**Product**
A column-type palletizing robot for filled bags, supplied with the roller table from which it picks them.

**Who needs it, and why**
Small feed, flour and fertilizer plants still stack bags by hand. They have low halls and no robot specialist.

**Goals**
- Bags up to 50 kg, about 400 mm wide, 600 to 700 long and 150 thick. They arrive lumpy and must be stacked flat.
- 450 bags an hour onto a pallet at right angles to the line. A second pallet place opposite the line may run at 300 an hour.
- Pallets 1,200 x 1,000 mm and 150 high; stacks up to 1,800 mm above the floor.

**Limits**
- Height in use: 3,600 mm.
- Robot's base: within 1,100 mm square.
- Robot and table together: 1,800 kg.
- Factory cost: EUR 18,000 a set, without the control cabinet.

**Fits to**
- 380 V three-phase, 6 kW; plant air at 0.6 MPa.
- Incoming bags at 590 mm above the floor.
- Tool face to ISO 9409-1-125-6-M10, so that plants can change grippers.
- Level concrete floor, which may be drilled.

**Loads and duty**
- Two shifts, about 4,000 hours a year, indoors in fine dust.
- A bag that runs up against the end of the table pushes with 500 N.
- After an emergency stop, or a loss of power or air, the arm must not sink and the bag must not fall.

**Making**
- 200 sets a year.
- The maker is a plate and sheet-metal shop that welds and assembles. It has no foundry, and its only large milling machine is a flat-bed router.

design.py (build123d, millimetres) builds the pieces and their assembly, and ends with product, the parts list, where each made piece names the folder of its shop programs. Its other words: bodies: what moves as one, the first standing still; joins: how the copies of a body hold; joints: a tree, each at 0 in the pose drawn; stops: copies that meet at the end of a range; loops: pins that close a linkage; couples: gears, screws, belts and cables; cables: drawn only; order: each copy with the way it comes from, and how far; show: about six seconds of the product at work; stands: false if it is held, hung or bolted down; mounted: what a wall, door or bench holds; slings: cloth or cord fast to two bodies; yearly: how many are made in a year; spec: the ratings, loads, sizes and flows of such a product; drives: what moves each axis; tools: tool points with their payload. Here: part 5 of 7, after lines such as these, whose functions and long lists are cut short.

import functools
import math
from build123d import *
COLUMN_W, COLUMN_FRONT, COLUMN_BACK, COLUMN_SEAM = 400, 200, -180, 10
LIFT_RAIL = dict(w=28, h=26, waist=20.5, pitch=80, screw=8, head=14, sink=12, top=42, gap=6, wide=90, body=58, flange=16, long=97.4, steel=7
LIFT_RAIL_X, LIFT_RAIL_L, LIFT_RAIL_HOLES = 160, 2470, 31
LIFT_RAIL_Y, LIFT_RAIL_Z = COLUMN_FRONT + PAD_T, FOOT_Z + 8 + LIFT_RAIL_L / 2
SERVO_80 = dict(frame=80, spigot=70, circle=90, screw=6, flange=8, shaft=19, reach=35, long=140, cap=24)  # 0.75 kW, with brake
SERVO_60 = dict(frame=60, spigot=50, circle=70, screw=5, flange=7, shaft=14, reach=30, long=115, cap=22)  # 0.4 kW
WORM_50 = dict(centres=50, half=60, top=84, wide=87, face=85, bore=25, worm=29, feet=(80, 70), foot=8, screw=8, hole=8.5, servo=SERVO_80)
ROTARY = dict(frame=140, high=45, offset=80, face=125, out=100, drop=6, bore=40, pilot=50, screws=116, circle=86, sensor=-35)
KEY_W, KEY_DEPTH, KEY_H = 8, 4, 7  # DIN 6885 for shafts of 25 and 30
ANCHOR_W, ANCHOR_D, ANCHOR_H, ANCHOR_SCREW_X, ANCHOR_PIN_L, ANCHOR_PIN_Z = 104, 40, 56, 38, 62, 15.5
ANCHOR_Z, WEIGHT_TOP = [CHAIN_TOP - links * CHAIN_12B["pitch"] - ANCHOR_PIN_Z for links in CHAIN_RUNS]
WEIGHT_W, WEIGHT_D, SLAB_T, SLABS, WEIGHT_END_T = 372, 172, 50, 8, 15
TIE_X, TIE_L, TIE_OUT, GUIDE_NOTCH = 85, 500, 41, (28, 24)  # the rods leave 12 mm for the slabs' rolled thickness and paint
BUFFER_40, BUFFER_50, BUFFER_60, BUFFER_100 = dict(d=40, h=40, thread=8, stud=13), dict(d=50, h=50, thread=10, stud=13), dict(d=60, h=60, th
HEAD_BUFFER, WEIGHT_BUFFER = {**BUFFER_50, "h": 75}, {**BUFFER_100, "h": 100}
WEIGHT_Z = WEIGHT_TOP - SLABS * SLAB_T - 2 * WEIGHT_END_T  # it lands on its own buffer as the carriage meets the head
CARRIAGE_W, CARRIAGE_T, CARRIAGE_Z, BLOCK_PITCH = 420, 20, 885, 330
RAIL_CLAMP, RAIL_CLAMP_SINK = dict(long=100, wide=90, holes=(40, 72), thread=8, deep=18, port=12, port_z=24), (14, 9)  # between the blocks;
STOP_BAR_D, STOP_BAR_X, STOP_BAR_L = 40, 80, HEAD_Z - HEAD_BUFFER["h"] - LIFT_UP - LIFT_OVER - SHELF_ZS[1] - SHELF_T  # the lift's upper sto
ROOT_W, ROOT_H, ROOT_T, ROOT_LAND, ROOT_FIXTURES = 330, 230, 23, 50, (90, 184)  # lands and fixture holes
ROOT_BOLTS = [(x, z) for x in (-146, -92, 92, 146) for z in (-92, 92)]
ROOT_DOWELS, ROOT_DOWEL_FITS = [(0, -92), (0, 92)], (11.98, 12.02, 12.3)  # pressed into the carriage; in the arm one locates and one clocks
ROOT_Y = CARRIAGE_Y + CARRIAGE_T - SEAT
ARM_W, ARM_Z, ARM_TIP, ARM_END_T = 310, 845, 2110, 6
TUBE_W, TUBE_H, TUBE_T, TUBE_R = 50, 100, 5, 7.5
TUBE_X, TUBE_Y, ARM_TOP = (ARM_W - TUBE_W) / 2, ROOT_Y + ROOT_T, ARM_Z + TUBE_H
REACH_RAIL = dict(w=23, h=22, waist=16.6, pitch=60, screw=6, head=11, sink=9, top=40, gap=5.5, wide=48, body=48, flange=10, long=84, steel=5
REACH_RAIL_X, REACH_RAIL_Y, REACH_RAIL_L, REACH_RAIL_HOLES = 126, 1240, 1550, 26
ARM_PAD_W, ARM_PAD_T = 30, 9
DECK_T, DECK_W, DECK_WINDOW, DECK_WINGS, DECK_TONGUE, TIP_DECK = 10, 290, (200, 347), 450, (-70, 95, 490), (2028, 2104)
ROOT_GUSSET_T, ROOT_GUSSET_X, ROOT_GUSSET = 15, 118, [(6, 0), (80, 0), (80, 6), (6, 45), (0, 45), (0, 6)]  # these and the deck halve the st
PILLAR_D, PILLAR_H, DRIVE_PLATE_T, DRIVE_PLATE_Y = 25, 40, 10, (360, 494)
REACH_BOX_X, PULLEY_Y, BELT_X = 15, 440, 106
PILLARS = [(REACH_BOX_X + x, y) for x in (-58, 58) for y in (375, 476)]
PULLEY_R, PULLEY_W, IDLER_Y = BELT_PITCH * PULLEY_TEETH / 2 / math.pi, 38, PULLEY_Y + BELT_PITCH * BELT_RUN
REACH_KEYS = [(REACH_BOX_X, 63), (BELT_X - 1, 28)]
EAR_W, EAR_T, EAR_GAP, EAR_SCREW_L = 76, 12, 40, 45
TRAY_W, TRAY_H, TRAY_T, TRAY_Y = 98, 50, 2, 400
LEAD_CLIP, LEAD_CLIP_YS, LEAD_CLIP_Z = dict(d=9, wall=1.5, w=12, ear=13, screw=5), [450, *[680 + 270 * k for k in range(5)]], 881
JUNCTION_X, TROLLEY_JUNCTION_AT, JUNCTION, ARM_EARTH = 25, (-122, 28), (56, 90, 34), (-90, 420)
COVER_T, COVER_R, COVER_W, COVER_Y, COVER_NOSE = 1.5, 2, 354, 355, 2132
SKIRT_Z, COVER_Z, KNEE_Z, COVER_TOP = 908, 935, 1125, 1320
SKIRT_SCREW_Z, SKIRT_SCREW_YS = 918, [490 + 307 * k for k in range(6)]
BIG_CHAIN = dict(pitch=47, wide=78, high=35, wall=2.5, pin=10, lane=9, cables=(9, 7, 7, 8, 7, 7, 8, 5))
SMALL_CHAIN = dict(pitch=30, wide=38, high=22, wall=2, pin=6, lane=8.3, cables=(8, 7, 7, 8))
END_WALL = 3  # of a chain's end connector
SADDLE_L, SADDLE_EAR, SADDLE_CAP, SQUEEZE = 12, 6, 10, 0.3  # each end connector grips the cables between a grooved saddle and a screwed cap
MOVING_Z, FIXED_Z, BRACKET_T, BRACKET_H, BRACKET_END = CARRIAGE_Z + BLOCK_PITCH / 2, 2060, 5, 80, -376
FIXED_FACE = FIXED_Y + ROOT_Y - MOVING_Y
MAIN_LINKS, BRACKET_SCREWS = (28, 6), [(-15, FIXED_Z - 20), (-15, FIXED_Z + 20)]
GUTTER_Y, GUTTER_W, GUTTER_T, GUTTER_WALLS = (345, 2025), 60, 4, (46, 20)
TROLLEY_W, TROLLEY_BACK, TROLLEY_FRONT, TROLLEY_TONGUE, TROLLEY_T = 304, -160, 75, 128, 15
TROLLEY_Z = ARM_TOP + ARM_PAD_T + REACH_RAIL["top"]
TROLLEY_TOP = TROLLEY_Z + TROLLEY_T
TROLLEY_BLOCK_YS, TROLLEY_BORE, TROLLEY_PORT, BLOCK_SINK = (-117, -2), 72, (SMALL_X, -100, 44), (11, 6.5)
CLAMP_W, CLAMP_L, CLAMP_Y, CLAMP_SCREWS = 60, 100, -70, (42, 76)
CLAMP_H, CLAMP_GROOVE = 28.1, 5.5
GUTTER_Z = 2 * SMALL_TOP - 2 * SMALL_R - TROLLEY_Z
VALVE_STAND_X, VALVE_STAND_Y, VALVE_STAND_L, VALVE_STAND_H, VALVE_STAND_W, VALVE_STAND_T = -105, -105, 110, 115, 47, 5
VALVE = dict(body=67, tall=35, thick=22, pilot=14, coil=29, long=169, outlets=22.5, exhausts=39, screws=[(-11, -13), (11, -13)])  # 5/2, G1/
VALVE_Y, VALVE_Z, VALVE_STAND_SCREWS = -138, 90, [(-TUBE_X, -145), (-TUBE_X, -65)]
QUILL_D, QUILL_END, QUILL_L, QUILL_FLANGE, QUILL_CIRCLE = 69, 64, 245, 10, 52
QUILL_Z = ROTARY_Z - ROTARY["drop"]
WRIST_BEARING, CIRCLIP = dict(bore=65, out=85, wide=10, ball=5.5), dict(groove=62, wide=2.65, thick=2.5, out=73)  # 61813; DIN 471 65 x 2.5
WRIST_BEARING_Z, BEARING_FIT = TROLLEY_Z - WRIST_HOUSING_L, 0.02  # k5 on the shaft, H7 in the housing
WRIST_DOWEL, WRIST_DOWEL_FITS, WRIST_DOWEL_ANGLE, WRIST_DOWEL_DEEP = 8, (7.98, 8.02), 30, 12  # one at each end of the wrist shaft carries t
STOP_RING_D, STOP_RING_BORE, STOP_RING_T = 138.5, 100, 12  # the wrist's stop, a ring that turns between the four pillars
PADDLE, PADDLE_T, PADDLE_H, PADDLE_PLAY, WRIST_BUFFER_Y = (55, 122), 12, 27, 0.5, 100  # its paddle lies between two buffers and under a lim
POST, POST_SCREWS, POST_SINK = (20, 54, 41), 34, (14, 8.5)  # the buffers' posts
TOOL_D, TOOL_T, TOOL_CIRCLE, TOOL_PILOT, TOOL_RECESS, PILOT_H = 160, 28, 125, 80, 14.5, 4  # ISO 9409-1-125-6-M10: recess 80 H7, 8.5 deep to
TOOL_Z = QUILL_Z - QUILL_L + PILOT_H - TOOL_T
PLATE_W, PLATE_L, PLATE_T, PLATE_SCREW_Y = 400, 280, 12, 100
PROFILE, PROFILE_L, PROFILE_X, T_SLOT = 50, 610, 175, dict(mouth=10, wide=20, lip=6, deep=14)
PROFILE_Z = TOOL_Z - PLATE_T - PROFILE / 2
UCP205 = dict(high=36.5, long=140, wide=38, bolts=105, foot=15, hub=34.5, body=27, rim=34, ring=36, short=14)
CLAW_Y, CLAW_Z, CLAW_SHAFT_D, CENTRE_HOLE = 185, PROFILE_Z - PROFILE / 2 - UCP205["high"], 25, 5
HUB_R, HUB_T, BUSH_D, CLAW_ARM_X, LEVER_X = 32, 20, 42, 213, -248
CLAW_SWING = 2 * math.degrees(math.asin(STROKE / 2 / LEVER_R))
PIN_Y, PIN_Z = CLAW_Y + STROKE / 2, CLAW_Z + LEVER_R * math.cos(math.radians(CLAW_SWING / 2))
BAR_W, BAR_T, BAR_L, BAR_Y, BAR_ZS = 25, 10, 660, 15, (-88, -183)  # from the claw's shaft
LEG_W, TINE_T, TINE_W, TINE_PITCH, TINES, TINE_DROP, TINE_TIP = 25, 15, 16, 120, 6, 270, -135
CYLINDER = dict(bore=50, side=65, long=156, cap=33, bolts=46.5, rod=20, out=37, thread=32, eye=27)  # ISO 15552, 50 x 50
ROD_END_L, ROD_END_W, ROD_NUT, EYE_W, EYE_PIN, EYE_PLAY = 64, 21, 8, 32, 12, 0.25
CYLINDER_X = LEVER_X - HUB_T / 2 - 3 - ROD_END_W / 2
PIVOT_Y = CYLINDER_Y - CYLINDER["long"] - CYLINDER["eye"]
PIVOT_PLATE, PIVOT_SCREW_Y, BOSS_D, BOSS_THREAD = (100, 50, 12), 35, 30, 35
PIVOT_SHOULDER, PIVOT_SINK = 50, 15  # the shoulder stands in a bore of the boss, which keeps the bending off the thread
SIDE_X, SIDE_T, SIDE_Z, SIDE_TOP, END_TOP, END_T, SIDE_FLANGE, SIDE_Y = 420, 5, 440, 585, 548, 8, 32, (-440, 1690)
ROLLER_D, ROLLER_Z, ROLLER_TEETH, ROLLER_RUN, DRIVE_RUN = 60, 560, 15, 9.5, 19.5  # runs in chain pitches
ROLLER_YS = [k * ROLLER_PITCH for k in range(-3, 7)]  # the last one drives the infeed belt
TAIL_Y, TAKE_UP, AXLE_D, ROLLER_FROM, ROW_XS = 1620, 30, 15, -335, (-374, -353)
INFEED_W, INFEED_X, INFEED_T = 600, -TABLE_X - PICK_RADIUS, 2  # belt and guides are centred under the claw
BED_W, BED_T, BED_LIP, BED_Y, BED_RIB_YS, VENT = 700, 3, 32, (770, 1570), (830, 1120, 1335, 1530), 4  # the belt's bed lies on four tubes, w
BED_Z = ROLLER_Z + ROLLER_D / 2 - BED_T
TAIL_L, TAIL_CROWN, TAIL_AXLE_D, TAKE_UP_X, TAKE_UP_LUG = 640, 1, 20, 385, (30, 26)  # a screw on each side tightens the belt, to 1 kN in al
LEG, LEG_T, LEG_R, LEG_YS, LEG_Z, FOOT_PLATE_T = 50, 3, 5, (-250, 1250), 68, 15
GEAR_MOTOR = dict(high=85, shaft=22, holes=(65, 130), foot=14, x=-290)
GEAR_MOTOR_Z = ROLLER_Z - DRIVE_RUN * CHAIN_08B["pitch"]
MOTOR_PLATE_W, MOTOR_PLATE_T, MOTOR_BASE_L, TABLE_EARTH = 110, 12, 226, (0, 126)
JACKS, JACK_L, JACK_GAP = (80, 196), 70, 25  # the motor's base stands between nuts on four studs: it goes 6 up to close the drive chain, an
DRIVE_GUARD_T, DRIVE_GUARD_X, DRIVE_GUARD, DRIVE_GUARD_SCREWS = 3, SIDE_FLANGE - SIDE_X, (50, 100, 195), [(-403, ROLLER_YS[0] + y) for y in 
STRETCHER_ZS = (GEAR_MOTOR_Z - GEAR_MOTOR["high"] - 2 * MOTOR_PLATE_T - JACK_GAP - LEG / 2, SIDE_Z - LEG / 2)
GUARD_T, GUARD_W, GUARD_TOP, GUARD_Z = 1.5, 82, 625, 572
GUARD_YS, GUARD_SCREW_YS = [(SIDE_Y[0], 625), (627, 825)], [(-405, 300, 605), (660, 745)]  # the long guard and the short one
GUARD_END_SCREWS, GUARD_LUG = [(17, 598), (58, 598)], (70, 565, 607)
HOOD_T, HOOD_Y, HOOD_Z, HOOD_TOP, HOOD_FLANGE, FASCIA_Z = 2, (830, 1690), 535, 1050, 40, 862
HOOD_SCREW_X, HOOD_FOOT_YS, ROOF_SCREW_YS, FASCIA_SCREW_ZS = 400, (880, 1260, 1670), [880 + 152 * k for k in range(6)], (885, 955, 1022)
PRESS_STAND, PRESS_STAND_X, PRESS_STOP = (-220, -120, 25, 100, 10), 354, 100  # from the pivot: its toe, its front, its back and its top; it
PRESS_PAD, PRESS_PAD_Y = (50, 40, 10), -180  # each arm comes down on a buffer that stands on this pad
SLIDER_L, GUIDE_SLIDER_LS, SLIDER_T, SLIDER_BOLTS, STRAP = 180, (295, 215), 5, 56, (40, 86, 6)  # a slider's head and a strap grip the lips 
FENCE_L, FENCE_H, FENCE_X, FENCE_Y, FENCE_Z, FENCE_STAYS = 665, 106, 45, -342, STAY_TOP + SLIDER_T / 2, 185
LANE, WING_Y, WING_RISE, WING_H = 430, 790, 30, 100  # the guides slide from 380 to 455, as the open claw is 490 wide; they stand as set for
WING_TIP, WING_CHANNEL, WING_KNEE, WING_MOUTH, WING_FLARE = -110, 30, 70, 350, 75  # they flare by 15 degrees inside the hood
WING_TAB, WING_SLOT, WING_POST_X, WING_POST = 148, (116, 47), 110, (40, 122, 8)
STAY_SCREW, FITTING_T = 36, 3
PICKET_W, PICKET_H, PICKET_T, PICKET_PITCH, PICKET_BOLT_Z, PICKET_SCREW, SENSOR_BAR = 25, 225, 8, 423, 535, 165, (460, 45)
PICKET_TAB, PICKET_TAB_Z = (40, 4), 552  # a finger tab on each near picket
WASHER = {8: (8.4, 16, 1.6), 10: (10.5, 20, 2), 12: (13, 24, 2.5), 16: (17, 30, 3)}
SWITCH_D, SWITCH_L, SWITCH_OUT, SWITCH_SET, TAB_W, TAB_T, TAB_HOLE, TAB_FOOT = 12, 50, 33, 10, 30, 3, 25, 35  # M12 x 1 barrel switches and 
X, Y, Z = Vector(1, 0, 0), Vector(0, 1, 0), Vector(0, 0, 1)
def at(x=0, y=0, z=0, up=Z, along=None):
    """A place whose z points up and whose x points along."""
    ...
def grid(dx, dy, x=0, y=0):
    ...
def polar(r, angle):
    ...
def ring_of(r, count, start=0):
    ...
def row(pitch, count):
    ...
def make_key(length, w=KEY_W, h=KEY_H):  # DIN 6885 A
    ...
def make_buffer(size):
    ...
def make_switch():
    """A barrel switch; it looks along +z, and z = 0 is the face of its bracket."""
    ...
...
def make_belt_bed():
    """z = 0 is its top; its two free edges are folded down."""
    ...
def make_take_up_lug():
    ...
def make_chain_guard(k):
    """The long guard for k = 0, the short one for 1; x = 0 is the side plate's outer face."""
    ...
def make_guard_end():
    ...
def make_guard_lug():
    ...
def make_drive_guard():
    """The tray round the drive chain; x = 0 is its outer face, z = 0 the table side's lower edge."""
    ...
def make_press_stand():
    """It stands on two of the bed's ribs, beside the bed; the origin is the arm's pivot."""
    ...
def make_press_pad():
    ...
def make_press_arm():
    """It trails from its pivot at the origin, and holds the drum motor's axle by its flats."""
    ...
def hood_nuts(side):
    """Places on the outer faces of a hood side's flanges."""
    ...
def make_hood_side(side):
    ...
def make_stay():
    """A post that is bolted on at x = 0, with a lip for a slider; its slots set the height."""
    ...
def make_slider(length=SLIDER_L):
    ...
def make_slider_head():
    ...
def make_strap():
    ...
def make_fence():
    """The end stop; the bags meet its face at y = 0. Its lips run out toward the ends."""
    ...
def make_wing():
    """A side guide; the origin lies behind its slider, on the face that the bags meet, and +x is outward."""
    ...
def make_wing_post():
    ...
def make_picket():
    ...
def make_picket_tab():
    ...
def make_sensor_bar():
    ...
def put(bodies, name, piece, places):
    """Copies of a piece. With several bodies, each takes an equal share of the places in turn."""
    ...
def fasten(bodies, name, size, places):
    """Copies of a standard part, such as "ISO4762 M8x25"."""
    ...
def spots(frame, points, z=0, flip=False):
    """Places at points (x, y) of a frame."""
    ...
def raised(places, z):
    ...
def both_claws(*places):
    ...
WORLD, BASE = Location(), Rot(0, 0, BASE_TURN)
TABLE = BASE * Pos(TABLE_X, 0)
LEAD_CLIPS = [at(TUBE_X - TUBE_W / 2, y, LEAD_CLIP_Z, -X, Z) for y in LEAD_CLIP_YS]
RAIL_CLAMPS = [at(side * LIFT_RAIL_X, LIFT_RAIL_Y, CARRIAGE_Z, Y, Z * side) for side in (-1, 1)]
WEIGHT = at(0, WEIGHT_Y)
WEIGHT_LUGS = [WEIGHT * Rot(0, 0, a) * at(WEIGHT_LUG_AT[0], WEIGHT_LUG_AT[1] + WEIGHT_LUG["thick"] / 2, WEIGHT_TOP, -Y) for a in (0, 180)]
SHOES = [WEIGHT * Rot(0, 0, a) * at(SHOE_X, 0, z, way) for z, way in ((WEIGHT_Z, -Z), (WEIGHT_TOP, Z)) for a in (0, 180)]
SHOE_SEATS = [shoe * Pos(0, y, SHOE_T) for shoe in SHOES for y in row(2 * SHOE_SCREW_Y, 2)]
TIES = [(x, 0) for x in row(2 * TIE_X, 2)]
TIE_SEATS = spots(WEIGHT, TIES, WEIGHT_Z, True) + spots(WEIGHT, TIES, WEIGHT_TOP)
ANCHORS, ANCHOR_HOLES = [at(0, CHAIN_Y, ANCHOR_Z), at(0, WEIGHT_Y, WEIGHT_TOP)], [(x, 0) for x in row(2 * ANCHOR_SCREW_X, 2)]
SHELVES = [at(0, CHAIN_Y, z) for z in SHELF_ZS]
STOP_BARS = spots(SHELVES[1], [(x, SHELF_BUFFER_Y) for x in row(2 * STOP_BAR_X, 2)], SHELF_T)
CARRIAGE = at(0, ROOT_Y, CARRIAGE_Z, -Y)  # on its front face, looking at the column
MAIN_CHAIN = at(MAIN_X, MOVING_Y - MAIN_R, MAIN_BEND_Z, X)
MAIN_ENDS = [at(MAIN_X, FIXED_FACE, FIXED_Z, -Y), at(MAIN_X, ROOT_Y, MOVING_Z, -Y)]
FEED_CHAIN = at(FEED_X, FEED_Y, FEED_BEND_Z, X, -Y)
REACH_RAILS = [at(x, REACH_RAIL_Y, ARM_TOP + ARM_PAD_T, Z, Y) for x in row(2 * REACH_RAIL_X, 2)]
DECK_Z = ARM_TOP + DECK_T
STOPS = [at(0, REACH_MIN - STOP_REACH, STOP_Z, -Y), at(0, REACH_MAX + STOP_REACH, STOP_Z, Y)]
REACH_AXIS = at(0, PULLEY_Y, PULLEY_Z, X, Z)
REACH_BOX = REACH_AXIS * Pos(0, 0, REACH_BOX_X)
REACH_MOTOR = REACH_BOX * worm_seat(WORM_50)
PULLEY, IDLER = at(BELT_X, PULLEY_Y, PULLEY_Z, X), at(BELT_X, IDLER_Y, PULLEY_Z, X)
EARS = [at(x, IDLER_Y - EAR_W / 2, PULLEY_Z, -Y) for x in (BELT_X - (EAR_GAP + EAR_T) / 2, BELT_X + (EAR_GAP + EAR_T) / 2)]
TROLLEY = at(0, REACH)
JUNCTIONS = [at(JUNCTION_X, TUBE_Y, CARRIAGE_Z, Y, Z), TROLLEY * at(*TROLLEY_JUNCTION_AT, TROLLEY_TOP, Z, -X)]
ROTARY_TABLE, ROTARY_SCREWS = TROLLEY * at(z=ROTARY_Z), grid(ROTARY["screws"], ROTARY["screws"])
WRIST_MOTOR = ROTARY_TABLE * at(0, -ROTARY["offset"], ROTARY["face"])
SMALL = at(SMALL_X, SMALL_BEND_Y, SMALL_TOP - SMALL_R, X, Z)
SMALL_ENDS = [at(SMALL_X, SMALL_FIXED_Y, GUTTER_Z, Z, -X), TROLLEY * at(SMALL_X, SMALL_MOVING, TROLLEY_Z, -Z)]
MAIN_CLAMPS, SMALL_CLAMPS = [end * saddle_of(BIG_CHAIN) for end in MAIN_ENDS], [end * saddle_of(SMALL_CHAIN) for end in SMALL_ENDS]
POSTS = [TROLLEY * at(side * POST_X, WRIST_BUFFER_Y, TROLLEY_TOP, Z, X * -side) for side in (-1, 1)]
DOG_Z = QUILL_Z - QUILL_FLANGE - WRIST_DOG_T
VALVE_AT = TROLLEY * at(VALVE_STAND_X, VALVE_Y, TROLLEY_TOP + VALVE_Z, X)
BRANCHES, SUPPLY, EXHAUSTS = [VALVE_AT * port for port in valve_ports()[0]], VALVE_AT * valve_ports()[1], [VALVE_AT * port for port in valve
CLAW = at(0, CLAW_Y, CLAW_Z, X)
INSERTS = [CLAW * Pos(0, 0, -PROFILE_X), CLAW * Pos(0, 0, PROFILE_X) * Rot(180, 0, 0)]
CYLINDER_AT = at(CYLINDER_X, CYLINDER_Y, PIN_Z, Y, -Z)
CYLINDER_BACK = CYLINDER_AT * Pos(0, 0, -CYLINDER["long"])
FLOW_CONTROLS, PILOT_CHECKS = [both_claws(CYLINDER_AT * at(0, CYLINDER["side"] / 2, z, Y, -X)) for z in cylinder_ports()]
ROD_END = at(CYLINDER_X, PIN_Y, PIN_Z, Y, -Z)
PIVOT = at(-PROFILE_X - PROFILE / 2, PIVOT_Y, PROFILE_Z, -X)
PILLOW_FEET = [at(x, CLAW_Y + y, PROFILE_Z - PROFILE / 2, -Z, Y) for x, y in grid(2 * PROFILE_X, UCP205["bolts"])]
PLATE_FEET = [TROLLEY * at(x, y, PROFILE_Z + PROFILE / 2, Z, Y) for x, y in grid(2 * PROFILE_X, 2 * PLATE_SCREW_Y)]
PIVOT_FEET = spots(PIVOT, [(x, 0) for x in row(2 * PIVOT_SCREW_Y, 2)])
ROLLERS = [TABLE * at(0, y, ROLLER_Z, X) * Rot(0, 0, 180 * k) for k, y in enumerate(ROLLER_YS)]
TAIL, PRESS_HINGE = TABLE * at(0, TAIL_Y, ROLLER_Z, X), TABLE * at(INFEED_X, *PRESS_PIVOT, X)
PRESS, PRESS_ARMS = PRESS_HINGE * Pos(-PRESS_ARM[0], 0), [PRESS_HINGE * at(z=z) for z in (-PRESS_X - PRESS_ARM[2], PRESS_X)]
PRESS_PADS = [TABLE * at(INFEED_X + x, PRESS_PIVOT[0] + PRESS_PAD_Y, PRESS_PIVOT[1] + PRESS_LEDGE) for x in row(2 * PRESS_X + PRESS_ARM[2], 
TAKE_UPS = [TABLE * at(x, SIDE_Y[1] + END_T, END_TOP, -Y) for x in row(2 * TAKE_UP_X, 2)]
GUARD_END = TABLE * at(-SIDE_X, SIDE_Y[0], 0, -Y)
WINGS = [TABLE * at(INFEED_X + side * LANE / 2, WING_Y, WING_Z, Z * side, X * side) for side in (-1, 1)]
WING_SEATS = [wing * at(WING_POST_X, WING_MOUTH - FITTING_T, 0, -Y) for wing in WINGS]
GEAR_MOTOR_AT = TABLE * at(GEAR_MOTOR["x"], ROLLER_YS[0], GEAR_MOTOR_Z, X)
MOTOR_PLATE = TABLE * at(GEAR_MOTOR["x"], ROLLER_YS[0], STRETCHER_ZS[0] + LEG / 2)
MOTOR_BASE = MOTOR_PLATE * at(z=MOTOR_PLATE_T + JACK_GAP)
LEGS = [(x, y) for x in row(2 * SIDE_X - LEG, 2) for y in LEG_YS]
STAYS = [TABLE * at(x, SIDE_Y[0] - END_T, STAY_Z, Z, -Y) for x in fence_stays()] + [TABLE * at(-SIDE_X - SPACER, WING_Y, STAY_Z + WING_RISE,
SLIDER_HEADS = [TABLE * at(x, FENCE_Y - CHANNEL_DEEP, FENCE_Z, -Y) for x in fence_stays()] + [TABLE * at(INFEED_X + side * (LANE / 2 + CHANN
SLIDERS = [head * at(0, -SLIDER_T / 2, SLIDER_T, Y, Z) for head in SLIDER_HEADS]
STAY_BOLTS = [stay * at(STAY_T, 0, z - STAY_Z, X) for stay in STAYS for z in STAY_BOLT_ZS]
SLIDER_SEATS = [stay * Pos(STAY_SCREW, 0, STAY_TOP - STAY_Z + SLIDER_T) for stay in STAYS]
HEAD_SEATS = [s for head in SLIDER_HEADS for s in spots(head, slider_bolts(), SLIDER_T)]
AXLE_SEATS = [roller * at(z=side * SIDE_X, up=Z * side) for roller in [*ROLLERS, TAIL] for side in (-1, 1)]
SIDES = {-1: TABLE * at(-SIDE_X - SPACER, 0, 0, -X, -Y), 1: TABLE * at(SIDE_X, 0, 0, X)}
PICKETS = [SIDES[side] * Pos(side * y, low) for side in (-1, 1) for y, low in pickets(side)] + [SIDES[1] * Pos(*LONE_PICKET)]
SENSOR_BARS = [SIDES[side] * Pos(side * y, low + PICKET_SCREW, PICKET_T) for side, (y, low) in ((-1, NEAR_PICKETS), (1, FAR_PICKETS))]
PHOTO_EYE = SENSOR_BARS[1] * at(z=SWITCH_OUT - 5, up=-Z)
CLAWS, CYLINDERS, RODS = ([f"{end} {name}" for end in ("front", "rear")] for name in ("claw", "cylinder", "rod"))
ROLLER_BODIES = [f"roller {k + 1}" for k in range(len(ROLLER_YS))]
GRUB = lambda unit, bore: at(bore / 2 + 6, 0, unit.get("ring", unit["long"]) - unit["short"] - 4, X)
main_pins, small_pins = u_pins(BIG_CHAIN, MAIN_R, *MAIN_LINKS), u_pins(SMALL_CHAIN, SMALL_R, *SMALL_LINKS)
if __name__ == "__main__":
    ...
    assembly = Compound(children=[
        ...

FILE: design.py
        *put(["carriage", "counterweight"], "Chain anchor", make_chain_anchor(), ANCHORS),  # Chain anchor
        *fasten("counterweight", "Anchor screw", "ISO4762 M12x70", spots(ANCHORS[1], ANCHOR_HOLES, ANCHOR_H)),  # Anchor screw
        # the lock nuts draw the carriage's anchor down by up to 39 mm, two pitches, as the chain wears
        *fasten("carriage", "Chain take-up screw", "ISO4017 M12x140", spots(SHELVES[1], ANCHOR_HOLES, 0, True)),  # Chain take-up screw
        *fasten("carriage", "Chain jam nut", "ISO4032 M12", spots(ANCHORS[0], ANCHOR_HOLES, 0, True)),  # Chain jam nut
        *fasten("carriage", "Chain take-up nut", "ISO7040 M12", spots(ANCHORS[0], ANCHOR_HOLES, ANCHOR_H)),  # Chain take-up nut
        # counterweight
        *put("counterweight", "Weight end plate", make_weight_end(), [WEIGHT * at(z=z) for z in (WEIGHT_Z, WEIGHT_TOP - WEIGHT_END_T)]),  # Weight end plate
        *put("counterweight", "Weight lug", make_weight_lug(), WEIGHT_LUGS),  # Weight lug
        *put("counterweight", "Weight slab", make_weight_slab(), [WEIGHT * at(z=WEIGHT_Z + WEIGHT_END_T + k * SLAB_T) for k in range(SLABS)]),  # Weight slab
        *fasten("counterweight", "Tie rod", f"ROD M16x{TIE_L}", spots(WEIGHT, TIES, WEIGHT_TOP + TIE_OUT)),  # Tie rod
        *fasten("counterweight", "Tie washer", "ISO7089 M16", TIE_SEATS),  # Tie washer
        *fasten("counterweight", "Tie nut", "ISO7040 M16", raised(TIE_SEATS, WASHER[16][2])),  # Tie nut
        *put("counterweight", "Shoe", make_shoe(), SHOES),  # Shoe
        *fasten("counterweight", "Shoe washer", "ISO7089 M8", SHOE_SEATS),  # Shoe washer
        *fasten("counterweight", "Shoe screw", "ISO4017 M8x30", raised(SHOE_SEATS, WASHER[8][2])),  # Shoe screw
        # carriage and its cable chains
        *put("carriage", "Lift block", make_rail_block(LIFT_RAIL), [at(x, LIFT_RAIL_Y, z, Y, Z) for x, z in grid(2 * LIFT_RAIL_X, BLOCK_PITCH, y=CARRIAGE_Z)]),  # Lift block
        *put("carriage", "Carriage plate", make_carriage_plate(), CARRIAGE),  # Carriage plate
        *put("carriage", "Rail clamp", make_rail_clamp(), RAIL_CLAMPS),  # Rail clamp
        *fasten("carriage", "Rail clamp screw", "ISO4762 M8x25", spots(CARRIAGE, rail_clamp_screws(), RAIL_CLAMP_SINK[1], True)),  # Rail clamp screw
        *put("carriage", "Shelf", make_shelf(), SHELVES),  # Shelf
        *put("carriage", "Lift buffer", make_buffer(BUFFER_50), spots(SHELVES[0], shelf_buffers(), 0, True)),  # Lift buffer
        *put("carriage", "Stop bar", make_stop_bar(), STOP_BARS),  # Stop bar
        *put("carriage", "Head buffer", make_buffer(HEAD_BUFFER), raised(STOP_BARS, STOP_BAR_L)),  # Head buffer
        *fasten("carriage", "Lift block screw", "ISO4762 M10x35", spots(CARRIAGE, [s for s in lift_block_screws() if s not in bracket_screws()], 0, True)),  # Lift block screw
        *put("carriage", "Moving bracket", make_moving_bracket(), at(0, ROOT_Y + BRACKET_T, MOVING_Z, -Y)),  # Moving bracket
        *fasten("carriage", "Moving bracket screw", "ISO4762 M10x40", spots(CARRIAGE, bracket_screws(), -BRACKET_T, True)),  # Moving bracket screw
        *put("column", "Fixed bracket", make_fixed_bracket(), at(-COLUMN_W / 2, FIXED_FACE, FIXED_Z)),  # Fixed bracket
        *fasten("column", "Fixed bracket washer", "ISO7089 M8", [at(-COLUMN_W / 2 - BRACKET_T, y, z, -X) for y, z in BRACKET_SCREWS]),  # Fixed bracket washer
        *fasten("column", "Fixed bracket screw", "ISO4762 M8x16", [at(-COLUMN_W / 2 - BRACKET_T - WASHER[8][2], y, z, -X) for y, z in BRACKET_SCREWS]),  # Fixed bracket screw

        *put(["column", "carriage"], "Main chain end", make_chain_end(BIG_CHAIN), MAIN_ENDS),  # Main chain end
        *fasten(["column", "carriage"], "Main chain screw", "ISO7380 M5x8", [s for end in MAIN_ENDS for s in spots(end, end_screws(BIG_CHAIN), END_WALL)]),  # Main chain screw
        *put(["column", "carriage"], "Main chain clamp", make_chain_clamp(BIG_CHAIN), MAIN_CLAMPS),  # Main chain clamp
        *fasten(["column", "carriage"], "Main clamp screw", "ISO4762 M4x20", [s for cap in MAIN_CLAMPS for s in spots(cap, cap_screws(BIG_CHAIN), SADDLE_CAP)]),  # Main clamp screw
        *put("column", "Main cable chain", make_cable_chain(BIG_CHAIN, main_pins), MAIN_CHAIN),  # Main cable chain
        *put("column", "Feed cable chain", make_cable_chain(BIG_CHAIN, feed_pins(), (0, len(feed_pins()) - 2)), FEED_CHAIN),  # Feed cable chain
        *fasten("column", "Feed chain screw", "ISO7380 M6x10", [at(-COLUMN_W / 2 - BIG_CHAIN["wall"], y, z, -X) for y, z in feed_screws()]),  # Feed chain screw
        # arm
        *fasten("carriage", "Root dowel", "ISO2338 12x30", spots(CARRIAGE, ROOT_DOWELS, -15)),  # Root dowel
        *put("carriage", "Root plate", make_root_plate(), CARRIAGE * Pos(0, 0, -ROOT_T)),  # Root plate
        *fasten("carriage", "Root screw", "ISO4762 M16x45", spots(CARRIAGE, ROOT_BOLTS, -ROOT_T, True)),  # Root screw
        *put("carriage", "Near arm tube", make_arm_tube(-1), at(-TUBE_X, TUBE_Y, ARM_Z + TUBE_H / 2)),  # Near arm tube
        *put("carriage", "Far arm tube", make_arm_tube(1), at(TUBE_X, TUBE_Y, ARM_Z + TUBE_H / 2)),  # Far arm tube
        *put("carriage", "Arm end", make_arm_end(), at(0, ARM_TIP, ARM_Z, -Y)),  # Arm end
        *put("carriage", "Root deck", make_root_deck(), at(z=ARM_TOP)),  # Root deck
        *put("carriage", "Root gusset", make_root_gusset(), [at(x - ROOT_GUSSET_T / 2, TUBE_Y, DECK_Z, X) for x in row(2 * ROOT_GUSSET_X, 2)]),  # Root gusset
        *put("carriage", "Tip deck", make_tip_deck(), at(0, TIP_DECK[0], ARM_TOP)),  # Tip deck
        *put("carriage", "Stop lug", make_stop_lug(), STOPS),  # Stop lug
        *put("carriage", "Reach buffer", make_buffer(BUFFER_60), [stop * at(up=-Z) for stop in STOPS]),  # Reach buffer
        *put("carriage", "Idler ear", make_idler_ear(), [at(x, IDLER_Y, DECK_Z, X) for x in (BELT_X - EAR_GAP / 2 - EAR_T, BELT_X + EAR_GAP / 2)]),  # Idler ear
        *put("carriage", "Tray", make_tray(), at(-ARM_W / 2, TRAY_Y, ARM_Z)),  # Tray
        *put("carriage", "Gutter", make_gutter(), at(TUBE_W / 2 - TUBE_X, GUTTER_Y[0], GUTTER_Z)),  # Gutter
        *put("carriage", "Lead clip", make_cable_clip(**LEAD_CLIP), LEAD_CLIPS),  # Lead clip
        *fasten("carriage", "Lead clip screw", "ISO7380 M5x8", raised(LEAD_CLIPS, 2)),  # Lead clip screw
        *put("carriage", "Reach pad", make_reach_pad(), raised(REACH_RAILS, -ARM_PAD_T)),  # Reach pad
        *put("carriage", "Reach rail", make_rail(REACH_RAIL, REACH_RAIL_L, REACH_RAIL_HOLES), REACH_RAILS),  # Reach rail
        *fasten("carriage", "Reach rail screw", "ISO4762 M6x20", [rail * Pos(x, 0, REACH_RAIL["h"] - REACH_RAIL["sink"]) for rail in REACH_RAILS for x in row(REACH_RAIL["pitch"], REACH_RAIL_HOLES)]),  # Reach rail screw
        *put(["carriage", "trolley"], "Junction box", make_junction_box(), JUNCTIONS),  # Junction box
        *fasten(["carriage", "trolley"], "Junction screw", "ISO4762 M5x35", [s for box in JUNCTIONS for s in spots(box, junction_screws(), JUNCTION[2] - 8)]),  # Junction screw
        # reach drive
        *put(["carriage", "trolley"], "Pillar", make_pillar(), spots(WORLD, PILLARS, DECK_Z) + spots(TROLLEY, ROTARY_SCREWS, TROLLEY_TOP)),  # Pillar
        *put("carriage", "Drive plate", make_drive_plate(), at(z=DECK_Z + PILLAR_H)),  # Drive plate
        *fasten("carriage", "Pillar screw", "ISO4762 M10x60", spots(WORLD, PILLARS, DECK_Z + PILLAR_H + DRIVE_PLATE_T)),  # Pillar screw
        *put("carriage", "Reach gearbox", make_worm_housing(WORM_50, True), REACH_BOX),  # Reach gearbox
        *put("reach rotor", "Reach worm", make_worm(WORM_50), REACH_BOX),  # Reach worm
        *put("pulley", "Reach worm wheel", make_worm_wheel(WORM_50), REACH_BOX),  # Reach worm wheel
        *fasten("carriage", "Reach gearbox bolt", "ISO4017 M8x16", spots(WORLD, reach_box_feet(), DECK_Z + PILLAR_H + DRIVE_PLATE_T + WORM_50["foot"])),  # Reach gearbox bolt
        *put("carriage", "Reach motor", make_motor_case(SERVO_80), REACH_MOTOR),  # Reach motor
        *put("carriage", "Reach motor encoder", make_motor_encoder(SERVO_80), REACH_MOTOR),  # Reach motor encoder
        *put("reach rotor", "Reach motor rotor", make_motor_rotor(SERVO_80), REACH_MOTOR),  # Reach motor rotor
        *fasten("carriage", "Reach motor screw", "ISO4762 M6x20", spots(REACH_MOTOR, motor_screws(SERVO_80), SERVO_80["flange"])),  # Reach motor screw
        *put("pulley", "Reach shaft", make_reach_shaft(), REACH_AXIS),  # Reach shaft
        *put("pulley", "Reach wheel key", make_key(REACH_KEYS[0][1]), REACH_AXIS * at(0, WORM_50["bore"] / 2 - KEY_DEPTH, REACH_KEYS[0][0], Y, Z)),  # Reach wheel key
        *put("pulley", "Pulley key", make_key(REACH_KEYS[1][1]), REACH_AXIS * at(0, WORM_50["bore"] / 2 - KEY_DEPTH, REACH_KEYS[1][0], Y, Z)),  # Pulley key
        *put("pulley", "Drive pulley", make_pulley(False), PULLEY),  # Drive pulley
        *put("idler", "Idler pulley", make_pulley(True), IDLER),  # Idler pulley
        *put("carriage", "Idler sleeve", make_idler_sleeve(), IDLER),  # Idler sleeve
        *fasten("carriage", "Idler washer", "ISO7089 M12", [IDLER * at(z=side * (EAR_GAP / 2 + EAR_T), up=Z * side) for side in (-1, 1)]),  # Idler washer
        *fasten("carriage", "Idler bolt", "ISO4017 M12x90", IDLER * at(z=EAR_GAP / 2 + EAR_T + WASHER[12][2])),  # Idler bolt
        *fasten("carriage", "Idler nut", "ISO7040 M12", IDLER * at(z=-EAR_GAP / 2 - EAR_T - WASHER[12][2], up=-Z)),  # Idler nut
        *fasten("carriage", "Tension nut", "ISO4032 M6", EARS),  # Tension nut
        *fasten("carriage", "Tension screw", f"ISO4017 M6x{EAR_SCREW_L}", raised(EARS, EAR_SCREW_L + 6 - EAR_W / 2)),  # Tension screw
        *put("carriage", "Reach belt", make_belt(), PULLEY),  # Reach belt
        # trolley and wrist
        *put("trolley", "Reach block", make_rail_block(REACH_RAIL), [TROLLEY * at(x, y, ARM_TOP + ARM_PAD_T, Z, Y) for x, y in trolley_blocks()]),  # Reach block
        *put("trolley", "Trolley plate", make_trolley_plate(), TROLLEY * at(z=TROLLEY_Z)),  # Trolley plate
        *fasten("trolley", "Reach block screw", "ISO4762 M6x16", spots(TROLLEY, trolley_block_screws(), TROLLEY_TOP - BLOCK_SINK[1])),  # Reach block screw
        *put("trolley", "Belt block", make_belt_block(), TROLLEY * at(BELT_X, CLAMP_Y, TROLLEY_TOP)),  # Belt block
        *put("trolley", "Belt clamp plate", make_clamp_plate(), TROLLEY * at(BELT_X, CLAMP_Y, TROLLEY_TOP + CLAMP_H)),  # Belt clamp plate
        *fasten("trolley", "Belt clamp screw", "ISO4762 M6x45", spots(TROLLEY, grid(*CLAMP_SCREWS, BELT_X, CLAMP_Y), TROLLEY_TOP + CLAMP_H + 8)),  # Belt clamp screw
        *put("trolley", "Valve stand", make_valve_stand(), TROLLEY * at(VALVE_STAND_X, VALVE_STAND_Y, TROLLEY_TOP)),  # Valve stand
        *fasten("trolley", "Valve stand screw", "ISO4762 M5x16", spots(TROLLEY, VALVE_STAND_SCREWS, TROLLEY_TOP + VALVE_STAND_T)),  # Valve stand screw
        *put("trolley", "Valve", make_valve(), VALVE_AT),  # Valve
        *fasten("trolley", "Valve screw", "ISO4762 M4x30", spots(VALVE_AT, VALVE["screws"], VALVE["thick"])),  # Valve screw
        *put("trolley", "Branch fitting", make_branch(), BRANCHES),  # Branch fitting
        *put("trolley", "Supply elbow", make_elbow(), SUPPLY),  # Supply elbow
        *put("trolley", "Silencer", make_silencer(), EXHAUSTS),  # Silencer
        *put(["carriage", "trolley"], "Small chain end", make_chain_end(SMALL_CHAIN), SMALL_ENDS),  # Small chain end
        *fasten("carriage", "Gutter screw", "ISO7380 M5x8", spots(SMALL_ENDS[0], end_screws(SMALL_CHAIN), END_WALL)),  # Gutter screw
        *fasten("trolley", "Small chain screw", "ISO7380 M5x12", spots(SMALL_ENDS[1], end_screws(SMALL_CHAIN), END_WALL)),  # Small chain screw
        *put(["carriage", "trolley"], "Small chain clamp", make_chain_clamp(SMALL_CHAIN), SMALL_CLAMPS),  # Small chain clamp
        *fasten(["carriage", "trolley"], "Small clamp screw", "ISO4762 M4x20", [s for cap in SMALL_CLAMPS for s in spots(cap, cap_screws(SMALL_CHAIN), SADDLE_CAP)]),  # Small clamp screw
        *put("trolley", "Trolley grommet", make_grommet(TROLLEY_PORT[2], TROLLEY_T), TROLLEY * at(*TROLLEY_PORT[:2], TROLLEY_Z)),  # Trolley grommet
        *put("carriage", "Small cable chain", make_cable_chain(SMALL_CHAIN, small_pins), SMALL),  # Small cable chain
        *put("trolley", "Wrist reducer", make_rotary_housing(), ROTARY_TABLE),  # Wrist reducer
        *put("wrist rotor", "Wrist reducer input", make_rotary_input(), ROTARY_TABLE),  # Wrist reducer input
        *put("gripper", "Wrist reducer output", make_rotary_output(), ROTARY_TABLE),  # Wrist reducer output
        *put("trolley", "Switch plate", make_switch_plate(), ROTARY_TABLE * at(z=ROTARY["high"])),  # Switch plate
        *fasten("trolley", "Wrist reducer washer", "ISO7089 M8", spots(ROTARY_TABLE, ROTARY_SCREWS[::2], ROTARY["high"])),  # Wrist reducer washer
        *fasten("trolley", "Wrist reducer screw", "ISO4762 M8x100", [ROTARY_TABLE * at(x, y, ROTARY["high"] + (TAB_T if y > 0 else WASHER[8][2])) for x, y in ROTARY_SCREWS]),  # Wrist reducer screw
        *put("trolley", "Wrist motor", make_motor_case(SERVO_60), WRIST_MOTOR),  # Wrist motor
        *put("trolley", "Wrist motor encoder", make_motor_encoder(SERVO_60), WRIST_MOTOR),  # Wrist motor encoder
        *put("wrist rotor", "Wrist motor rotor", make_motor_rotor(SERVO_60), WRIST_MOTOR),  # Wrist motor rotor
        *fasten("trolley", "Wrist motor screw", "ISO4762 M5x16", spots(WRIST_MOTOR, motor_screws(SERVO_60), SERVO_60["flange"])),  # Wrist motor screw
        *put("gripper", "Wrist shaft", make_wrist_shaft(), TROLLEY * at(z=QUILL_Z)),  # Wrist shaft
        *put("gripper", "Wrist dog", make_wrist_dog(), TROLLEY * at(z=DOG_Z)),  # Wrist dog
        *fasten("gripper", "Wrist shaft screw", "ISO4762 M6x30", spots(TROLLEY, ring_of(ROTARY["circle"] / 2, 6), DOG_Z, True)),  # Wrist shaft screw
        *fasten("gripper", "Dog dowel", f"ISO2338 {WRIST_DOWEL}x30", TROLLEY * at(*wrist_dowel(ROTARY["circle"]), DOG_Z)),  # Dog dowel
        *fasten("gripper", "Shaft dowel", f"ISO2338 {WRIST_DOWEL}x20", TROLLEY * at(*wrist_dowel(QUILL_CIRCLE), QUILL_Z - QUILL_L + WRIST_DOWEL_DEEP, -Z)),  # Shaft dowel
        *put("wrist stop", "Stop ring", make_stop_ring(), TROLLEY * at(z=TROLLEY_TOP)),  # Stop ring
        *put("wrist stop", "Stop paddle", make_stop_paddle(), TROLLEY * at(-PADDLE_T / 2, 0, TROLLEY_TOP + STOP_RING_T, X)),  # Stop paddle
        *put("trolley", "Buffer post", make_buffer_post(), POSTS),  # Buffer post
        *fasten("trolley", "Post screw", "ISO4762 M8x45", [s for post in POSTS for s in spots(post, post_screws(), POST[2] - POST_SINK[1])]),  # Post screw
        *put("trolley", "Wrist buffer", make_buffer(BUFFER_40), [post * at(POST[0] / 2, 0, POST[2] / 2, X) for post in POSTS]),  # Wrist buffer
        *put("trolley", "Wrist housing", make_wrist_housing(), TROLLEY * at(z=WRIST_BEARING_Z)),  # Wrist housing
        *fasten("trolley", "Wrist housing screw", "ISO4762 M6x30", spots(TROLLEY, wrist_housing_screws(), TROLLEY_TOP)),  # Wrist housing screw
        *put("trolley", "Wrist bearing outer ring", make_wrist_bearing(True), TROLLEY * at(z=WRIST_BEARING_Z)),  # Wrist bearing outer ring
        *put("gripper", "Wrist bearing inner ring", make_wrist_bearing(False), TROLLEY * at(z=WRIST_BEARING_Z)),  # Wrist bearing inner ring
        *put("gripper", "Wrist circlip", make_circlip(), TROLLEY * at(z=WRIST_BEARING_Z - CIRCLIP["thick"])),  # Wrist circlip
        *put("gripper", "Wrist cable clamp", make_wrist_cable_clamp(), TROLLEY * at(z=QUILL_Z - QUILL_L)),  # Wrist cable clamp
        *put("gripper", "Tool flange", make_tool_flange(), TROLLEY * at(z=TOOL_Z)),  # Tool flange
        *fasten("gripper", "Tool flange screw", "ISO4762 M6x20", spots(TROLLEY, ring_of(QUILL_CIRCLE / 2, 6), TOOL_Z + TOOL_RECESS, True)),  # Tool flange screw
        *put("gripper", "Centring ring", make_centring_ring(), TROLLEY * at(z=TOOL_Z)),  # Centring ring
        *fasten("gripper", "Tool dowel", "ISO2338 10x20", spots(TROLLEY, [polar(TOOL_CIRCLE / 2, 30)], TOOL_Z - 10)),  # Tool dowel
        # arm cover
        *put("carriage", "Slotted cover side", make_cover_side(-1), WORLD),  # Slotted cover side
        *put("carriage", "Plain cover side", make_cover_side(1), WORLD),  # Plain cover side
        *put("carriage", "Cover nose", make_cover_nose(), WORLD),  # Cover nose
        *fasten("carriage", "Lid nut", "CLINCH M5", spots(WORLD, lid_screws(), COVER_TOP - 2 * COVER_T, True)),  # Lid nut
        *put("carriage", "Cover lid", make_cover_lid(), at(z=COVER_TOP - COVER_T)),  # Cover lid
        *fasten("carriage", "Lid screw", "ISO7380 M5x8", spots(WORLD, lid_screws(), COVER_TOP)),  # Lid screw
        *fasten("carriage", "Skirt screw", "ISO7380 M5x8", [at(side * (ARM_W / 2 + COVER_T), y, SKIRT_SCREW_Z, X * side) for side in (-1, 1) for y in SKIRT_SCREW_YS] + [at(0, ARM_TIP + COVER_T, SKIRT_SCREW_Z, Y)]),  # Skirt screw
        # gripper
        *put("gripper", "Gripper plate", make_gripper_plate(), TROLLEY * at(z=TOOL_Z - PLATE_T)),  # Gripper plate
        *fasten("gripper", "Gripper screw", "ISO4762 M10x25", spots(TROLLEY, ring_of(TOOL_CIRCLE / 2, 6), TOOL_Z - PLATE_T, True)),  # Gripper screw
        *put("gripper", "Profile", make_profile(), both_claws(at(-PROFILE_X, 0, PROFILE_Z, Y))),  # Profile
        *put("gripper", "Profile cap", make_profile_cap(), both_claws(*[at(x, PROFILE_L / 2, PROFILE_Z, Y) for x in row(2 * PROFILE_X, 2)])),  # Profile cap
        *put("gripper", "Slot nut", make_slot_nut(), PLATE_FEET + both_claws(*PILLOW_FEET, *PIVOT_FEET)),  # Slot nut
        *fasten("gripper", "Plate screw", "ISO4762 M10x25", raised(PLATE_FEET, PLATE_T)),  # Plate screw
        *put("gripper", "Pillow block", make_pillow_block(), both_claws(*[CLAW * Pos(0, 0, x) for x in row(2 * PROFILE_X, 2)])),  # Pillow block
        *fasten("gripper", "Pillow washer", "ISO7089 M10", both_claws(*raised(PILLOW_FEET, UCP205["foot"]))),  # Pillow washer
        *fasten("gripper", "Pillow screw", "ISO4762 M10x30", both_claws(*raised(PILLOW_FEET, UCP205["foot"] + WASHER[10][2]))),  # Pillow screw
        *put(CLAWS, "Pillow block insert", make_insert(UCP205, CLAW_SHAFT_D), both_claws(*INSERTS)),  # Pillow block insert
        *fasten(CLAWS, "Claw grub screw", "ISO4026 M6x6", both_claws(*[insert * GRUB(UCP205, CLAW_SHAFT_D) for insert in INSERTS])),  # Claw grub screw
        *put(CLAWS, "Claw shaft", make_claw_shaft(), both_claws(CLAW)),  # Claw shaft
        *put(CLAWS, "Claw arm", make_claw_arm(), both_claws(*[CLAW * Pos(0, 0, x - HUB_T / 2) for x in row(2 * CLAW_ARM_X, 2)])),  # Claw arm
        *put(CLAWS, "Lever", make_lever(), both_claws(CLAW * Pos(0, 0, LEVER_X - HUB_T / 2) * Rot(0, 0, 90 - CLAW_SWING / 2))),  # Lever
        *put(CLAWS, "Locking bush", make_locking_bush(), both_claws(CLAW * at(z=CLAW_ARM_X), CLAW * at(z=-CLAW_ARM_X, up=-Z), CLAW * at(z=LEVER_X, up=-Z))),  # Locking bush
        *put(CLAWS, "Tie bar", make_tie_bar(), both_claws(*[CLAW * Pos(BAR_Y, z) for z in BAR_ZS])),  # Tie bar
        *put(CLAWS, "Tine", make_tine(), both_claws(*[CLAW * Pos(0, 0, x - TINE_T / 2) for x in row(TINE_PITCH, TINES)])),  # Tine
        *fasten(CLAWS, "Tine screw", "ISO7380 M6x20", both_claws(*[CLAW * at(BAR_Y + BAR_T, z, x, X) for z in BAR_ZS for x in row(TINE_PITCH, TINES)])),  # Tine screw
        *fasten(CLAWS, "Claw arm screw", "ISO4762 M6x35", both_claws(*[CLAW * at(BAR_Y + BAR_T + LEG_W, z, x, X) for z in BAR_ZS for x in row(2 * CLAW_ARM_X, 2)])),  # Claw arm screw
        *put("gripper", "Pivot plate", make_pivot_plate(), both_claws(PIVOT)),  # Pivot plate
        *put("gripper", "Pivot boss", make_pivot_boss(), both_claws(at(-PROFILE_X - PROFILE / 2 - PIVOT_PLATE[2], PIVOT_Y, PIN_Z, -X))),  # Pivot boss
        *fasten("gripper", "Pivot plate screw", "ISO4762 M10x25", both_claws(*raised(PIVOT_FEET, PIVOT_PLATE[2]))),  # Pivot plate screw
        *fasten("gripper", "Pivot washer", "ISO7089 M12", both_claws(at(CYLINDER_X - EYE_W / 2 - EYE_PLAY, PIVOT_Y, PIN_Z, -X))),  # Pivot washer
        *put("gripper", "Pivot screw", make_shoulder_screw(PIVOT_SHOULDER), both_claws(at(CYLINDER_X + EYE_W / 2 + EYE_PLAY + PIVOT_SINK, PIVOT_Y, PIN_Z, -X))),  # Pivot screw
        *put(CYLINDERS, "Cylinder barrel", make_cylinder_barrel(), both_claws(CYLINDER_AT)),  # Cylinder barrel
        *put(CYLINDERS, "Cylinder front cap", make_cylinder_cap(True), both_claws(CYLINDER_AT)),  # Cylinder front cap
        *put(CYLINDERS, "Cylinder rear cap", make_cylinder_cap(False), both_claws(CYLINDER_AT)),  # Cylinder rear cap
        *put(CYLINDERS, "Flow control", make_flow_control(False), FLOW_CONTROLS),  # Flow control
        *put(CYLINDERS, "Pilot check", make_flow_control(True), PILOT_CHECKS),  # Pilot check
        *put(CYLINDERS, "Cylinder eye", make_cylinder_eye(), both_claws(CYLINDER_BACK)),  # Cylinder eye
        *fasten(CYLINDERS, "Eye screw", "ISO4762 M8x20", both_claws(*spots(CYLINDER_BACK, grid(CYLINDER["bolts"], CYLINDER["bolts"]), -11, True))),  # Eye screw
        *put(RODS, "Cylinder rod", make_cylinder_rod(), both_claws(CYLINDER_AT)),  # Cylinder rod
        *fasten(RODS, "Rod nut", "ISO4035 M16x1.5", both_claws(ROD_END * Pos(0, 0, -ROD_END_L - ROD_NUT))),  # Rod nut
        *put(RODS, "Rod end", make_rod_end(), both_claws(ROD_END)),  # Rod end
        *put(CLAWS, "Rod end ball", make_rod_end_ball(), both_claws(ROD_END)),  # Rod end ball
        *fasten(CLAWS, "Lever washer", "ISO7089 M16", both_claws(at(LEVER_X - HUB_T / 2, PIN_Y, PIN_Z, -X))),  # Lever washer
        *fasten(CLAWS, "Lever screw", "ISO4762 M16x45", both_claws(at(CYLINDER_X - ROD_END_W / 2, PIN_Y, PIN_Z, -X))),  # Lever screw
        # roller table
        *put("base", "Guarded table side", make_table_side(-1), TABLE),  # Guarded table side
        *put("base", "Notched table side", make_table_side(1), TABLE),  # Notched table side
        *put("base", "Near infeed side", make_infeed_side(-1), TABLE),  # Near infeed side
        *put("base", "Far infeed side", make_infeed_side(1), TABLE),  # Far infeed side
        *put("base", "Table end", make_table_end(), [TABLE * at(0, y, SIDE_Z, -Y) for y in (SIDE_Y[0], SIDE_Y[1] + END_T)]),  # Table end
        *put("base", "Bed rib", make_bed_rib(), [TABLE * at(SIDE_T - SIDE_X, y, BED_Z - LEG / 2, X, -Z) for y in BED_RIB_YS]),  # Bed rib
        *put("base", "Belt bed", make_belt_bed(), TABLE * at(INFEED_X, 0, BED_Z + BED_T)),  # Belt bed
        *put("base", "Press stand", make_press_stand(), [PRESS_HINGE * at(z=z) for z in (-PRESS_STAND_X - PRESS_STAND[-1], PRESS_STAND_X)]),  # Press stand
        *put("base", "Press pad", make_press_pad(), PRESS_PADS),  # Press pad
        *put("base", "Press buffer", make_buffer(BUFFER_40), raised(PRESS_PADS, PRESS_PAD[2])),  # Press buffer

        *put("base", "Wing post", make_wing_post(), [TABLE * at(INFEED_X + x, WING_Y + WING_MOUTH + WING_POST[2], ROLLER_Z + ROLLER_D / 2, -Y) for x in row(LANE + 2 * WING_POST_X, 2)]),  # Wing post
        *put("base", "Take-up lug", make_take_up_lug(), TAKE_UPS),  # Take-up lug
        *put("base", "Guard lug", make_guard_lug(), GUARD_END * at(z=-SIDE_T)),  # Guard lug
        *put("base", "Leg", make_leg(), spots(TABLE, LEGS, LEG_Z)),  # Leg
        *put("base", "Stretcher", make_stretcher(), [TABLE * at(LEG - SIDE_X, y, z, X) for y in LEG_YS for z in STRETCHER_ZS]),  # Stretcher
        *put("base", "Foot plate", make_foot_plate(), spots(TABLE, LEGS, LEG_Z - FOOT_PLATE_T)),  # Foot plate
        *put("base", "Levelling foot", make_levelling_foot(), spots(TABLE, LEGS)),  # Levelling foot
        *fasten("base", "Foot nut", "ISO4032 M16", spots(TABLE, LEGS, LEG_Z - FOOT_PLATE_T, True)),  # Foot nut
        *put("base", "Motor plate", make_motor_plate(), MOTOR_PLATE),  # Motor plate
        *fasten("base", "Jack stud", f"ROD M12x{JACK_L}", spots(MOTOR_PLATE, grid(*JACKS), JACK_L + 1)),  # Jack stud
        *put("base", "Motor base", make_motor_base(), MOTOR_BASE),  # Motor base
        *fasten("base", "Jack nut", "ISO4032 M12", spots(MOTOR_BASE, grid(*JACKS), 0, True) + spots(MOTOR_BASE, grid(*JACKS), MOTOR_PLATE_T)),  # Jack nut
        *put("base", "Gear motor", make_gear_motor(), GEAR_MOTOR_AT),  # Gear motor
        *put("table drive", "Gear motor shaft", make_gear_motor_shaft(), GEAR_MOTOR_AT),  # Gear motor shaft
        *fasten("base", "Gear motor screw", "ISO4762 M8x25", spots(TABLE, grid(*GEAR_MOTOR["holes"], GEAR_MOTOR["x"], ROLLER_YS[0]), GEAR_MOTOR_Z - GEAR_MOTOR["high"] + GEAR_MOTOR["foot"])),  # Gear motor screw
        *put(ROLLER_BODIES, "Roller", make_roller(), ROLLERS),  # Roller
        *put("base", "Roller axle", make_axle(), ROLLERS),  # Roller axle
        *put("tail roller", "Tail roller", make_tail_roller(), TAIL),  # Tail roller
        *put("base", "Tail roller axle", make_axle(TAIL_AXLE_D, TAIL_ENDS, take_up_threads()), TAIL),  # Tail roller axle
        *fasten("base", "Belt take-up screw", "ISO4017 M8x100", [lug * at(0, ROLLER_Z - END_TOP, 0, -Z) for lug in TAKE_UPS]),  # Belt take-up screw
        *fasten("base", "Axle washer", "ISO7089 M8", AXLE_SEATS),  # Axle washer
        *fasten("base", "Axle bolt", "ISO4017 M8x20", raised(AXLE_SEATS, WASHER[8][2])),  # Axle bolt
        *put("base", "Drive chain", make_table_chain(DRIVE_RUN, 0.25), TABLE * at(ROW_XS[0], ROLLER_YS[0], ROLLER_Z, X, -Z)),  # Drive chain
        *put("base", "Roller chain", make_table_chain(ROLLER_RUN, 0), [TABLE * at(ROW_XS[1 - k % 2], y, ROLLER_Z, -X if k % 2 else X) for k, y in enumerate(ROLLER_YS[:-1])]),  # Roller chain
        *put("base", "Infeed belt", make_infeed_belt(), TABLE * at(INFEED_X, ROLLER_YS[-1], ROLLER_Z, X)),  # Infeed belt
        *put("base", "Chain guard", make_chain_guard(0), TABLE * Pos(-SIDE_X, 0)),  # Chain guard
        *put("base", "Short chain guard", make_chain_guard(1), TABLE * Pos(-SIDE_X, 0)),  # Short chain guard
        *put("base", "Guard end", make_guard_end(), GUARD_END),  # Guard end
        *fasten("base", "Guard screw", "ISO7380 M5x8", [TABLE * at(-SIDE_X - GUARD_T, y, GUARD_Z + 7, -X) for ys in GUARD_SCREW_YS for y in ys] + spots(GUARD_END, GUARD_END_SCREWS, GUARD_T)),  # Guard screw
        *put("base", "Drive guard", make_drive_guard(), TABLE * at(DRIVE_GUARD_X, ROLLER_YS[0], SIDE_Z)),  # Drive guard
        *fasten("base", "Drive guard screw", "ISO7380 M5x8", spots(TABLE, DRIVE_GUARD_SCREWS, SIDE_Z - DRIVE_GUARD_T, True)),  # Drive guard screw
        *fasten("base", "Spacer washer", "ISO7089 M8", [TABLE * at(-SIDE_X, y, z, -X) for y, z in side_bolts(-1)]),  # Spacer washer
        *put("base", "Stay", make_stay(), STAYS),  # Stay
        *fasten("base", "Stay bolt", "ISO4017 M8x16", STAY_BOLTS[:4]),  # Stay bolt
        *put("base", "Slider", make_slider(), SLIDERS[:2]),  # Slider
        *put("base", "Near guide slider", make_slider(GUIDE_SLIDER_LS[0]), SLIDERS[2]),  # Near guide slider
        *put("base", "Far guide slider", make_slider(GUIDE_SLIDER_LS[1]), SLIDERS[3]),  # Far guide slider
        *fasten("base", "Slider washer", "ISO7089 M8", SLIDER_SEATS),  # Slider washer
        *fasten("base", "Slider bolt", "ISO4017 M8x16", raised(SLIDER_SEATS, WASHER[8][2])),  # Slider bolt
        *put("base", "Fence", make_fence(), TABLE * at(FENCE_X, FENCE_Y, FENCE_Z)),  # Fence
        *put("base", "Wing", make_wing(), WINGS),  # Wing
        *fasten("base", "Wing washer", "ISO7089 M8", WING_SEATS),  # Wing washer
        *fasten("base", "Wing bolt", "ISO4017 M8x16", raised(WING_SEATS, WASHER[8][2])),  # Wing bolt
        *put("base", "Slider head", make_slider_head(), SLIDER_HEADS),  # Slider head
        *put("base", "Strap", make_strap(), raised(SLIDER_HEADS, -FITTING_T - STRAP[2])),  # Strap
        *fasten("base", "Fence washer", "ISO7089 M8", HEAD_SEATS),  # Fence washer
        *fasten("base", "Fence screw", "ISO4017 M8x20", raised(HEAD_SEATS, WASHER[8][2])),  # Fence screw
        *put("base", "Picket", make_picket(), PICKETS),  # Picket
        *put("base", "Picket tab", make_picket_tab(), [SIDES[-1] * at(y, PICKET_TAB_Z, PICKET_T, Y, -X) for y, _ in pickets(-1)]),  # Picket tab
        *fasten("base", "Side bolt", "ISO4017 M8x25", STAY_BOLTS[4:] + [SIDES[side] * Pos(side * y, z, PICKET_T) for side in (-1, 1) for y, z in picket_bolts(side)]),  # Side bolt
        *fasten("base", "Side nut", "ISO7040 M8", [TABLE * at(side * (SIDE_X - SIDE_T), y, z, X * -side) for side in (-1, 1) for y, z in side_bolts(side)]),  # Side nut
        *put("base", "Sensor bar", make_sensor_bar(), SENSOR_BARS),  # Sensor bar
        *fasten("base", "Sensor bar screw", "ISO7380 M6x10", [bar * Pos(x, 0, FITTING_T) for bar in SENSOR_BARS for x in row(PICKET_PITCH, 2)]),  # Sensor bar screw
        *put("base", "Photo eye", make_switch(), PHOTO_EYE),  # Photo eye
        *fasten("base", "Photo eye nut", "ISO4035 M12x1", SENSOR_BARS[1] * at(z=FITTING_T)),  # Photo eye nut
        # hood
        *put("base", "Near hood side", make_hood_side(-1), TABLE),  # Near hood side
        *put("base", "Far hood side", make_hood_side(1), TABLE),  # Far hood side
        *fasten("base", "Hood nut", "CLINCH M5", [TABLE * place * at(z=-HOOD_T, up=-Z) for side in (-1, 1) for place in hood_nuts(side)]),  # Hood nut
        *fasten("base", "Hood foot screw", "ISO7380 M5x8", [TABLE * at(side * (SIDE_X + HOOD_T), y, HOOD_Z + 13, X * side) for side in (-1, 1) for y in HOOD_FOOT_YS]),  # Hood foot screw
        *put("press roller", "Press roller", make_press_roller(), PRESS),  # Press roller
        *put("press arms", "Press roller axle", make_press_axle(), PRESS),  # Press roller axle
        *put("press arms", "Press arm", make_press_arm(), PRESS_ARMS),  # Press arm
